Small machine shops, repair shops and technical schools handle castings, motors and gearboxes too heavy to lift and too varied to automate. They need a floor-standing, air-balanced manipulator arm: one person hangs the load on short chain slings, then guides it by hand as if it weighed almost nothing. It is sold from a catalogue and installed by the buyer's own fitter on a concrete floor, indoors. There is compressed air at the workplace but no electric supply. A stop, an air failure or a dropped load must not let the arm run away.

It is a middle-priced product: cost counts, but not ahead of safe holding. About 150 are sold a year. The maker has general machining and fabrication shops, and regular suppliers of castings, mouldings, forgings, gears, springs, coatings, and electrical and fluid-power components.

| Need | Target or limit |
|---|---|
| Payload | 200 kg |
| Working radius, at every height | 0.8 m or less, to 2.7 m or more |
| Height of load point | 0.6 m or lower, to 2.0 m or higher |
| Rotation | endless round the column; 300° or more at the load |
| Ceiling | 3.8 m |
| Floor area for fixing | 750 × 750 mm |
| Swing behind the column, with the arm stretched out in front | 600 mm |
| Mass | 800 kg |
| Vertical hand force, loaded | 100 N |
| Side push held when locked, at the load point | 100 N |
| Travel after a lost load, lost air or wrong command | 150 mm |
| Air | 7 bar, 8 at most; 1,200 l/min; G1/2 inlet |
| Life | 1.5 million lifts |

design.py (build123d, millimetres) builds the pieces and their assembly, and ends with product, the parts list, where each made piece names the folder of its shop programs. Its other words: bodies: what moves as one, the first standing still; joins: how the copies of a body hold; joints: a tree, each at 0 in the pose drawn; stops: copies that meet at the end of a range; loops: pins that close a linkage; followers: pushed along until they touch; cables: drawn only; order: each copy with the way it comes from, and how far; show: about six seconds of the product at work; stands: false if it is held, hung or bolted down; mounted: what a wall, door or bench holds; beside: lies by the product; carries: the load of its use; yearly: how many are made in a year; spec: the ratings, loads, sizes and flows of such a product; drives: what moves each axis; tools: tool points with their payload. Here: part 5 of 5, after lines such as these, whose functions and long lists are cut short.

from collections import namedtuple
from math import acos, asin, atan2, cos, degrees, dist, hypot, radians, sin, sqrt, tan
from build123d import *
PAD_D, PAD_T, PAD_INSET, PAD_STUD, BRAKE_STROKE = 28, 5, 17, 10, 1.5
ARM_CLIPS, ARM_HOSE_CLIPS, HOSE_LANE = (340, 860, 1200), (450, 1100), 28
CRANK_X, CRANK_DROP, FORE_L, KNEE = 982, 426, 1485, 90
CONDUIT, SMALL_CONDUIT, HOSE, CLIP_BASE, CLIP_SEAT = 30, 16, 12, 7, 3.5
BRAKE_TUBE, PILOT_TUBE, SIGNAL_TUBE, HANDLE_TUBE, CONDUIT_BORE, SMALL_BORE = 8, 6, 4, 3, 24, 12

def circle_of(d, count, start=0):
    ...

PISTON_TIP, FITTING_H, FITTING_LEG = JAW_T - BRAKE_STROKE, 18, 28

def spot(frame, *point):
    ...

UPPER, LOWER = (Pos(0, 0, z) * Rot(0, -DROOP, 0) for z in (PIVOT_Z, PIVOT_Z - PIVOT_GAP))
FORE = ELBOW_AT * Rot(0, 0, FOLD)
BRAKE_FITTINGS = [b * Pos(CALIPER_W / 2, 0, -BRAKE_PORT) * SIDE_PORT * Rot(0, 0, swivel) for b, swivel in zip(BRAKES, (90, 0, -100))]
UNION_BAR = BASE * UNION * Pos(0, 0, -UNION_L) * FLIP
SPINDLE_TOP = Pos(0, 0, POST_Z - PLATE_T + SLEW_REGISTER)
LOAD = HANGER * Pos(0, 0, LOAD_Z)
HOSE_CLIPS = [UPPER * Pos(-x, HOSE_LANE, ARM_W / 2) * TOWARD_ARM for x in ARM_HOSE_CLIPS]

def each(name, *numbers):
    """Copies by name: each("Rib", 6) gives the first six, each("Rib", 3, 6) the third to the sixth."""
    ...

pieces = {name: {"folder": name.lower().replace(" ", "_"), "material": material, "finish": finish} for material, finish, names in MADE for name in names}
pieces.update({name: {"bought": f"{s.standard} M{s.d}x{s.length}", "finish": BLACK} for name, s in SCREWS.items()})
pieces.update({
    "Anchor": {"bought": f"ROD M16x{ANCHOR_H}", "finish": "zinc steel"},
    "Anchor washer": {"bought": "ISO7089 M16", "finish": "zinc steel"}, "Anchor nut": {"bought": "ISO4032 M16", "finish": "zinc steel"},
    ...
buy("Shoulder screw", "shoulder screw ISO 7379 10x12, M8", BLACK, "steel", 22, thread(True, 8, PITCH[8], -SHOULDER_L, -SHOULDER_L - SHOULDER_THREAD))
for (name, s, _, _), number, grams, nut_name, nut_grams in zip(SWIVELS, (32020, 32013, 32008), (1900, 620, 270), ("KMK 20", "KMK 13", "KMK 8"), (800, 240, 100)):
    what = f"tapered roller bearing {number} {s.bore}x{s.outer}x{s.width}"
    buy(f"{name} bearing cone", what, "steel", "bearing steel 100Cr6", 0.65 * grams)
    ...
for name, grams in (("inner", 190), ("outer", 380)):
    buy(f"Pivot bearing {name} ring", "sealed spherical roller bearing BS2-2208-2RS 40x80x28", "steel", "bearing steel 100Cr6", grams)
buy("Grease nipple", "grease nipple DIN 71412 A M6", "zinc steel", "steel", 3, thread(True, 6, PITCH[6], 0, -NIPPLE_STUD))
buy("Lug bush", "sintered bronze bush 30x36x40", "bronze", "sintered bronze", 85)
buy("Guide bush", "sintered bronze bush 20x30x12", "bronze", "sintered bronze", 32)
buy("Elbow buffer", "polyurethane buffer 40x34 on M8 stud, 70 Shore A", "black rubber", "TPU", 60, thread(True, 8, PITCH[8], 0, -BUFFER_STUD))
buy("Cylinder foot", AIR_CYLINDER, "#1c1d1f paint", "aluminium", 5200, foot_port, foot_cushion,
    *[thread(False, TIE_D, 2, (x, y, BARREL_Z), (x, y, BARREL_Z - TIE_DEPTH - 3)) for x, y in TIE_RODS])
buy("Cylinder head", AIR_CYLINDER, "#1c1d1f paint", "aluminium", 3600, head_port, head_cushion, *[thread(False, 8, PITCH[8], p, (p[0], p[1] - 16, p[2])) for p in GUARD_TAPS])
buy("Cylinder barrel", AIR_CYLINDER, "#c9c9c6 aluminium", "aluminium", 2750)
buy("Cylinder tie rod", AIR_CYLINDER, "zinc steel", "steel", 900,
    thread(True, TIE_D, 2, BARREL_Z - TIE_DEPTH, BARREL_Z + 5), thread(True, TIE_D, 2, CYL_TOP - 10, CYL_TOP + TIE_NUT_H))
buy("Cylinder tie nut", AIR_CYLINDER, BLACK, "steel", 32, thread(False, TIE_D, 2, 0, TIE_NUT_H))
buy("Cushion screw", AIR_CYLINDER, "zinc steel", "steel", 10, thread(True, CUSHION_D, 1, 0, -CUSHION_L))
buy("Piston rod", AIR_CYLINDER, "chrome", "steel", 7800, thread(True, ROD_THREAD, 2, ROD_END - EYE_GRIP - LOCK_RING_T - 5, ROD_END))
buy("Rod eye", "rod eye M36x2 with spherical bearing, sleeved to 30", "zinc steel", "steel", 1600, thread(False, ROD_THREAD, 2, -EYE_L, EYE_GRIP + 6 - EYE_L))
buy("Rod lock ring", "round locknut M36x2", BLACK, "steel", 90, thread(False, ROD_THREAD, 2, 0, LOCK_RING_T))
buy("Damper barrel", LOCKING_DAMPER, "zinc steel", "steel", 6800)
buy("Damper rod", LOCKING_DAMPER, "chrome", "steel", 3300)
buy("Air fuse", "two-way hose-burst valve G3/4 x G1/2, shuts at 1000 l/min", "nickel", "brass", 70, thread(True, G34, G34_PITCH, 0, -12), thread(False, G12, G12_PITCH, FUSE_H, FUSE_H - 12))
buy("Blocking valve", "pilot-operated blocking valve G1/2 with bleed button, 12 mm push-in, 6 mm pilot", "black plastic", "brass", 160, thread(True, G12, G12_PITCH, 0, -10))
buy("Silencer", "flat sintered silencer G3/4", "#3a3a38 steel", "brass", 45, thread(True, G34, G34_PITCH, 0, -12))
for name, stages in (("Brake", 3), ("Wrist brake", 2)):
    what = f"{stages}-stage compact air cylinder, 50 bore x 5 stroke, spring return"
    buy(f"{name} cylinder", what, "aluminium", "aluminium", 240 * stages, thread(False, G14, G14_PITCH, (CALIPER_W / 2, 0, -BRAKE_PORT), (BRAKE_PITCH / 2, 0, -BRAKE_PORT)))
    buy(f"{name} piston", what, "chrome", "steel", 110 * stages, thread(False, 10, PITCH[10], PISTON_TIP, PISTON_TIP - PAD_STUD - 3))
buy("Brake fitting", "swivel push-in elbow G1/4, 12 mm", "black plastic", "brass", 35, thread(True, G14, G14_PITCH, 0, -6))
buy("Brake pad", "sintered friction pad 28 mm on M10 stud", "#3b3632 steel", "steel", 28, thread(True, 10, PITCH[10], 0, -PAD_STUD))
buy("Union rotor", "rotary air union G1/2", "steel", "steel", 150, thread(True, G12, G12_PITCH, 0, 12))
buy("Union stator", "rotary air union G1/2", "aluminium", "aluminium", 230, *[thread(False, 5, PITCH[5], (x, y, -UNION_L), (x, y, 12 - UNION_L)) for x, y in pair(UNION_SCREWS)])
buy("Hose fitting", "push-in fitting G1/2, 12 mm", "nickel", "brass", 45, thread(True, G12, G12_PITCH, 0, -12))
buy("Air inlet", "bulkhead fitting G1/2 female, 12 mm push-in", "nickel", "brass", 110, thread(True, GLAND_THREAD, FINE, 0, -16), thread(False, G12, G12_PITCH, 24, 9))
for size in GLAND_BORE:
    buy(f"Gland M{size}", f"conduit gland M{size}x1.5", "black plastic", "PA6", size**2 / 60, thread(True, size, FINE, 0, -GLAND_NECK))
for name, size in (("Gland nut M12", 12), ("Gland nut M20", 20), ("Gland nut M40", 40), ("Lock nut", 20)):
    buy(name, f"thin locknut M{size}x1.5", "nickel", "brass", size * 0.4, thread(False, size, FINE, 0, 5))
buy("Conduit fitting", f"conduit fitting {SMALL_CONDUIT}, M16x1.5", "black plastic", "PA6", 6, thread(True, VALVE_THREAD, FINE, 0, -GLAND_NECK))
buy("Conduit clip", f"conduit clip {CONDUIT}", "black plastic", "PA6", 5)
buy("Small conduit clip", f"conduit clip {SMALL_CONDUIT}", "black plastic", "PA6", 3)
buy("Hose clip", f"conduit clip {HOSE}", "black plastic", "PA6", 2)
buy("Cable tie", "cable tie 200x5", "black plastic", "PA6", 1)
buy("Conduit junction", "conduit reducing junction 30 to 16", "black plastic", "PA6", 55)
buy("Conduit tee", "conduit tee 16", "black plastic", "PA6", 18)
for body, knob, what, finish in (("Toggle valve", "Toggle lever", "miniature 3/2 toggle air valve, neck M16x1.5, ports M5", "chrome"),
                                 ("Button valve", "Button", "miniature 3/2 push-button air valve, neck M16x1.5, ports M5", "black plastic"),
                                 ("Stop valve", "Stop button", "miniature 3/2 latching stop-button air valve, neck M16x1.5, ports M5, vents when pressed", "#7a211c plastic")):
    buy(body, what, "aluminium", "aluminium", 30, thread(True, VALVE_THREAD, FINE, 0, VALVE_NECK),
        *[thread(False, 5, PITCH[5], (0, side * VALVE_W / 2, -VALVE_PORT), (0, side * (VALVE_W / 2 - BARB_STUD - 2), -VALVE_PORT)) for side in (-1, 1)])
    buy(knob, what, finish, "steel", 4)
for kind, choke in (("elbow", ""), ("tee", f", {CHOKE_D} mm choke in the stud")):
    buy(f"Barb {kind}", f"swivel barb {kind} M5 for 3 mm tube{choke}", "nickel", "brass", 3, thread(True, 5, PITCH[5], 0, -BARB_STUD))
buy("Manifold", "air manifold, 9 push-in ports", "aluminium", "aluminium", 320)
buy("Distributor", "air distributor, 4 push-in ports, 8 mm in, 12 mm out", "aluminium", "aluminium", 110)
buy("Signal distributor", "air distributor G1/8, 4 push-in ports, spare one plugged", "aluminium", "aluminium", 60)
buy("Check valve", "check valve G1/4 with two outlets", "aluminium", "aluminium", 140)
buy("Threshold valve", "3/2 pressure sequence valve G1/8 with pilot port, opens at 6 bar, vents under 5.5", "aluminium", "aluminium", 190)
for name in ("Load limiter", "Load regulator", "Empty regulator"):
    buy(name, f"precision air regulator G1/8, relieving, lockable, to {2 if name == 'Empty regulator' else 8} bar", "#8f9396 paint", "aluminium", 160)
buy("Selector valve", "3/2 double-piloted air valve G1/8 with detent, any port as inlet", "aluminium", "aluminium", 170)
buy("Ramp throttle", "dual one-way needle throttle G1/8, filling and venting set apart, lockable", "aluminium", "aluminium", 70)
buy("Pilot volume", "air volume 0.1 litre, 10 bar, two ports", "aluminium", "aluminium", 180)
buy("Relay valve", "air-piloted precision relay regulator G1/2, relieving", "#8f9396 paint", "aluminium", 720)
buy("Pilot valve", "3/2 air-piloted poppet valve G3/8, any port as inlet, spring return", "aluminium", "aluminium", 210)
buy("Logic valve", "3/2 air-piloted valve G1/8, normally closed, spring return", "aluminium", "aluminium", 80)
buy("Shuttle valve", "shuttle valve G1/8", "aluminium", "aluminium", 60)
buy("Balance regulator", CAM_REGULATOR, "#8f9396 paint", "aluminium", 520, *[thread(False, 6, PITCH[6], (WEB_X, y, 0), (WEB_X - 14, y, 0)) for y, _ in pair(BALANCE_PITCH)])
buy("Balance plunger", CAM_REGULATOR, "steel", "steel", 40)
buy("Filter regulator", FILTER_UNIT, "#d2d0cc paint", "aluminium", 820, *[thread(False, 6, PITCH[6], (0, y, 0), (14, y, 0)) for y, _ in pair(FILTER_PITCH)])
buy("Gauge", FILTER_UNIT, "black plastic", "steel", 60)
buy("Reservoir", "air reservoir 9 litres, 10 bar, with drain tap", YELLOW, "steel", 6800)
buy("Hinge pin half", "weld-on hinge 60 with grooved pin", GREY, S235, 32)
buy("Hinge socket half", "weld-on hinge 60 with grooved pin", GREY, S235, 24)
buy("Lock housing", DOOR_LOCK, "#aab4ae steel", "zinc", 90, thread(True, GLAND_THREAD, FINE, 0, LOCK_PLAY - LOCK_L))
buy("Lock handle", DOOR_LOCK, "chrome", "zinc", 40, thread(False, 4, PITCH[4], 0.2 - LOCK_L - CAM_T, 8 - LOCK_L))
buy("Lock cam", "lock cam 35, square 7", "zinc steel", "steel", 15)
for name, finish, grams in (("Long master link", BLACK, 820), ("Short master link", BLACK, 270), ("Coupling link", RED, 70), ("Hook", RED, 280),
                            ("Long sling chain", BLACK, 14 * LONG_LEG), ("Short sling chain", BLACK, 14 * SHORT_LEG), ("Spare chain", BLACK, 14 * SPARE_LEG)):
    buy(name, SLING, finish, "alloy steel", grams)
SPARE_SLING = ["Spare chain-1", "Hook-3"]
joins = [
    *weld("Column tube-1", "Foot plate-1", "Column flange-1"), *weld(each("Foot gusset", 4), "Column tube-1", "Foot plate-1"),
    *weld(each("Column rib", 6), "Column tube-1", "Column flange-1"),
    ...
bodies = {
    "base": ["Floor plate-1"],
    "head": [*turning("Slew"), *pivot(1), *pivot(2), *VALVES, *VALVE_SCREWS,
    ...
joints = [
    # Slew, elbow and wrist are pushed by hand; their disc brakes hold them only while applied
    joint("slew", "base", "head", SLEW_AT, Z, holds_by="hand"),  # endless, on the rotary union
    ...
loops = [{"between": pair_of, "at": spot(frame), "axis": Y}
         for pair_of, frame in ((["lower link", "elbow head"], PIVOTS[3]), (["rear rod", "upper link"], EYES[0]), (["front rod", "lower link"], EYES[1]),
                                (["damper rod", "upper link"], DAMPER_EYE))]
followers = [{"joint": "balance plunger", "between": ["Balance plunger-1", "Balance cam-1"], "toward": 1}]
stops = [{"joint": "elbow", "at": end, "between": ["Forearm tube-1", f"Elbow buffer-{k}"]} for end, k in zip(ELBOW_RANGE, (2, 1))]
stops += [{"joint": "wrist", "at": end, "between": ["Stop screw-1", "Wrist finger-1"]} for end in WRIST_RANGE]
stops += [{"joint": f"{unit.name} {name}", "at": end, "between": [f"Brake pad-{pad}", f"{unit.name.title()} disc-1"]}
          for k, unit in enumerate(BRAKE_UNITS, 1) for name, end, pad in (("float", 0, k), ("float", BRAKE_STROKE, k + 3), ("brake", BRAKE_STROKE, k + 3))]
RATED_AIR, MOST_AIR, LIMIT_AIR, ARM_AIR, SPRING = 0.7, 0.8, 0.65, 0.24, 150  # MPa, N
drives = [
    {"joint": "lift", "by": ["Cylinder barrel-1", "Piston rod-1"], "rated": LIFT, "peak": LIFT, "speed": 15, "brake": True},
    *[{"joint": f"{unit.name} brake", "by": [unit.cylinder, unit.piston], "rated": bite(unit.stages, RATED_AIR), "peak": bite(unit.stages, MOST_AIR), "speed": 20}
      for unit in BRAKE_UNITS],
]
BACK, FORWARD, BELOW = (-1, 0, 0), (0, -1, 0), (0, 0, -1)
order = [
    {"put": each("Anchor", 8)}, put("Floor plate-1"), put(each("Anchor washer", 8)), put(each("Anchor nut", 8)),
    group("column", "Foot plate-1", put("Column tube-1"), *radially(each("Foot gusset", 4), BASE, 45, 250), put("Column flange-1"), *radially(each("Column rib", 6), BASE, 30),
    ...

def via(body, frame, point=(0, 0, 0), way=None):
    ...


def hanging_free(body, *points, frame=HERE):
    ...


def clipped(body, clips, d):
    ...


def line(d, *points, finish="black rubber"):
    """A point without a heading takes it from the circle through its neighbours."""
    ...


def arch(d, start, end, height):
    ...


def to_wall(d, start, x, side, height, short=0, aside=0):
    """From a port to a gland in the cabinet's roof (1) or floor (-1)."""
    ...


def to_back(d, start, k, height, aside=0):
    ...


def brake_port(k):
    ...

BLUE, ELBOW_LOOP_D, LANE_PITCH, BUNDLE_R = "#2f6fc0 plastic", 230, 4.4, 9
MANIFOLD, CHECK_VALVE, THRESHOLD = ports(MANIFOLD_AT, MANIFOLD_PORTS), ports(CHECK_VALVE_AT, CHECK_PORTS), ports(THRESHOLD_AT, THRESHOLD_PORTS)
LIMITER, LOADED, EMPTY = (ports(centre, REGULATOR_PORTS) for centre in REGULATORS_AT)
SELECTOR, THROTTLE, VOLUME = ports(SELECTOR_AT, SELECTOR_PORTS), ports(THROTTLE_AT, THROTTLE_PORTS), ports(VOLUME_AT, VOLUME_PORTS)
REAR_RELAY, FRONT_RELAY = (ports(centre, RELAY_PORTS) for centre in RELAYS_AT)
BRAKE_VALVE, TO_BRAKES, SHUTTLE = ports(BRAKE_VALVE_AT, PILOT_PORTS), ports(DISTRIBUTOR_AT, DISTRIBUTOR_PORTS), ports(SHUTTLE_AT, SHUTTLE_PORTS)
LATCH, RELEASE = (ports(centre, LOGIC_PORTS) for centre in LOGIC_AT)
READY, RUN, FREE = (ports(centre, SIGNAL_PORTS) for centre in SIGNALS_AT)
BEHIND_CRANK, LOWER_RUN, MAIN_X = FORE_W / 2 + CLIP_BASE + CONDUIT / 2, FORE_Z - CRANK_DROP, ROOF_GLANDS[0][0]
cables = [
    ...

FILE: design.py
    line(HOSE, *to_back(HOSE, TO_BRAKES[2], 0, 115), *hanging_free("head", (122, 40, 1575), (136, 120, 1670), (118, 138, 1830), (70, 125, 2070), (55, 112, 2260)),
         *hanging_free("upper link", (-60, 108, 90), (-230, 85, 88), frame=UPPER), *clipped("upper link", HOSE_CLIPS, HOSE),
         via("upper link", UPPER, (-1280, HOSE_LANE, 59), BACK), *hanging_free("upper link", (-1385, -15, 64), (-1442, -67, 35), (-1468, -68, -40), frame=UPPER),
         *hanging_free("upper link", (-1474, -10, -68), (-1476, 65, -66), (-1505, 130, -62), frame=UPPER), *hanging_free("elbow head", (-1410, 135, 1388), (-1520, 108, 1402), (-1610, 105, 1378)),
         *hanging_free("elbow head", (-1645, 100, 1318), (-1612, 82, 1258), (-1540, 58, 1238), (-1488, 50, 1272)),
         via("elbow head", BRAKE_FITTINGS[1], (80, 0, FITTING_H), BACK), brake_port(1)),
    line(HOSE, via("forearm", FORE, (CRANK_X + 430, BEHIND_CRANK + 4, LOWER_RUN - CONDUIT / 2), (-0.4, 0, -0.9)),
         *hanging_free("forearm", (-258, -388, 1040), (-305, -380, 1005), (-350, -385, 960), (-362, -420, 902)), brake_port(2)),
    # in the cabinet: brakes, relays, balance pressures, start and stop
    *[line(d, *arch(d, start, end, height), finish=BLUE) for d, start, end, height in (
        (BRAKE_TUBE, MANIFOLD[2], CHECK_VALVE["inlet"], 70), (BRAKE_TUBE, CHECK_VALVE["outlet"], BRAKE_VALVE["resting"], 70), (BRAKE_TUBE, BRAKE_VALVE["common"], TO_BRAKES[3], 85),
        (HOSE, MANIFOLD[0], FRONT_RELAY["inlet"], 105), (HOSE, MANIFOLD[5], REAR_RELAY["inlet"], 100),
        (SIGNAL_TUBE, MANIFOLD[3], LIMITER["inlet"], 95), (SIGNAL_TUBE, LIMITER["outlet"], LOADED["inlet"], 100), (SIGNAL_TUBE, LOADED["outlet"], SELECTOR["load"], 55),
        (SIGNAL_TUBE, MANIFOLD[4], EMPTY["inlet"], 95), (SIGNAL_TUBE, EMPTY["outlet"], SELECTOR["empty"], 55),
        (SIGNAL_TUBE, SELECTOR["common"], THROTTLE["inlet"], 55), (SIGNAL_TUBE, THROTTLE["outlet"], VOLUME["inlet"], 60), (SIGNAL_TUBE, VOLUME["outlet"], REAR_RELAY["pilot"], 55),
        (SIGNAL_TUBE, MANIFOLD[6], THRESHOLD["inlet"], 65), (SIGNAL_TUBE, THRESHOLD["outlet"], READY[3], 55), (SIGNAL_TUBE, READY[1], LATCH["inlet"], 60),
        (SIGNAL_TUBE, LATCH["outlet"], RUN[2], 55), (SIGNAL_TUBE, RUN[0], SHUTTLE["hold"], 55), (SIGNAL_TUBE, SHUTTLE["outlet"], LATCH["pilot"], 55),
        (SIGNAL_TUBE, RUN[3], RELEASE["inlet"], 55), (SIGNAL_TUBE, RELEASE["outlet"], FREE[2], 60), (SIGNAL_TUBE, FREE[1], BRAKE_VALVE["pilot"], 55))],
    # into the main conduit: the wrist brake's hose, and round it the handle's tubes
    line(HOSE, *to_wall(HOSE, TO_BRAKES[1], MAIN_X, 1, 80, HOSE, BUNDLE_R / 2)),
    *[line(HANDLE_TUBE, *to_wall(HANDLE_TUBE, start, MAIN_X + x, 1, height, HOSE, z), finish=BLUE) for (x, z), (start, height) in zip(circle_of(2 * BUNDLE_R, 10, 180), (
        (RELEASE["pilot"], 50), (MANIFOLD[1], 50), (SHUTTLE["start"], 65), (THRESHOLD["pilot"], 55), (SELECTOR["to load"], 55), (SELECTOR["to empty"], 65)))],
]

product = {
    "name": "Pneumatic balancing manipulator arm, 200 kg",
    "yearly": 150,
    "pieces": pieces, "bodies": bodies, "joins": joins, "joints": joints, "loops": loops, "followers": followers, "stops": stops, "drives": drives, "cables": cables, "order": order,
    "tools": [{"on": "Load sleeve-1", "at": spot(LOAD), "payload_kg": 200}],
    "carries": [{"on": ["Load sleeve-1"], "newtons": 1962}],
    "stands": False, "mounted": ["Floor plate-1", *each("Anchor", 8)], "beside": SPARE_SLING,
    "show": [{"move": {"elbow": -70, "lift": 12}, "seconds": 1.2}, {"move": {"lift": 45, "wrist": -45}, "seconds": 1.3},
             {"move": {"slew": 100, "elbow": -150, "wrist": 40}, "seconds": 1.8}, {"move": {"lift": 15}, "seconds": 1},
             {"move": {"slew brake": BRAKE_STROKE, "elbow brake": BRAKE_STROKE, "wrist brake": BRAKE_STROKE}, "seconds": 0.3}],
    "spec": {"grams": 690000,
             "mates": [["Air inlet-1", "G1/2"]],
             "flows": [{"of": "air", "bar": 10 * MOST_AIR, "in": spot(UNION_BAR, 0, 0, 12), "out": spot(SPINDLE_TOP, 0, 0, 18), "bore": 10}]},
}
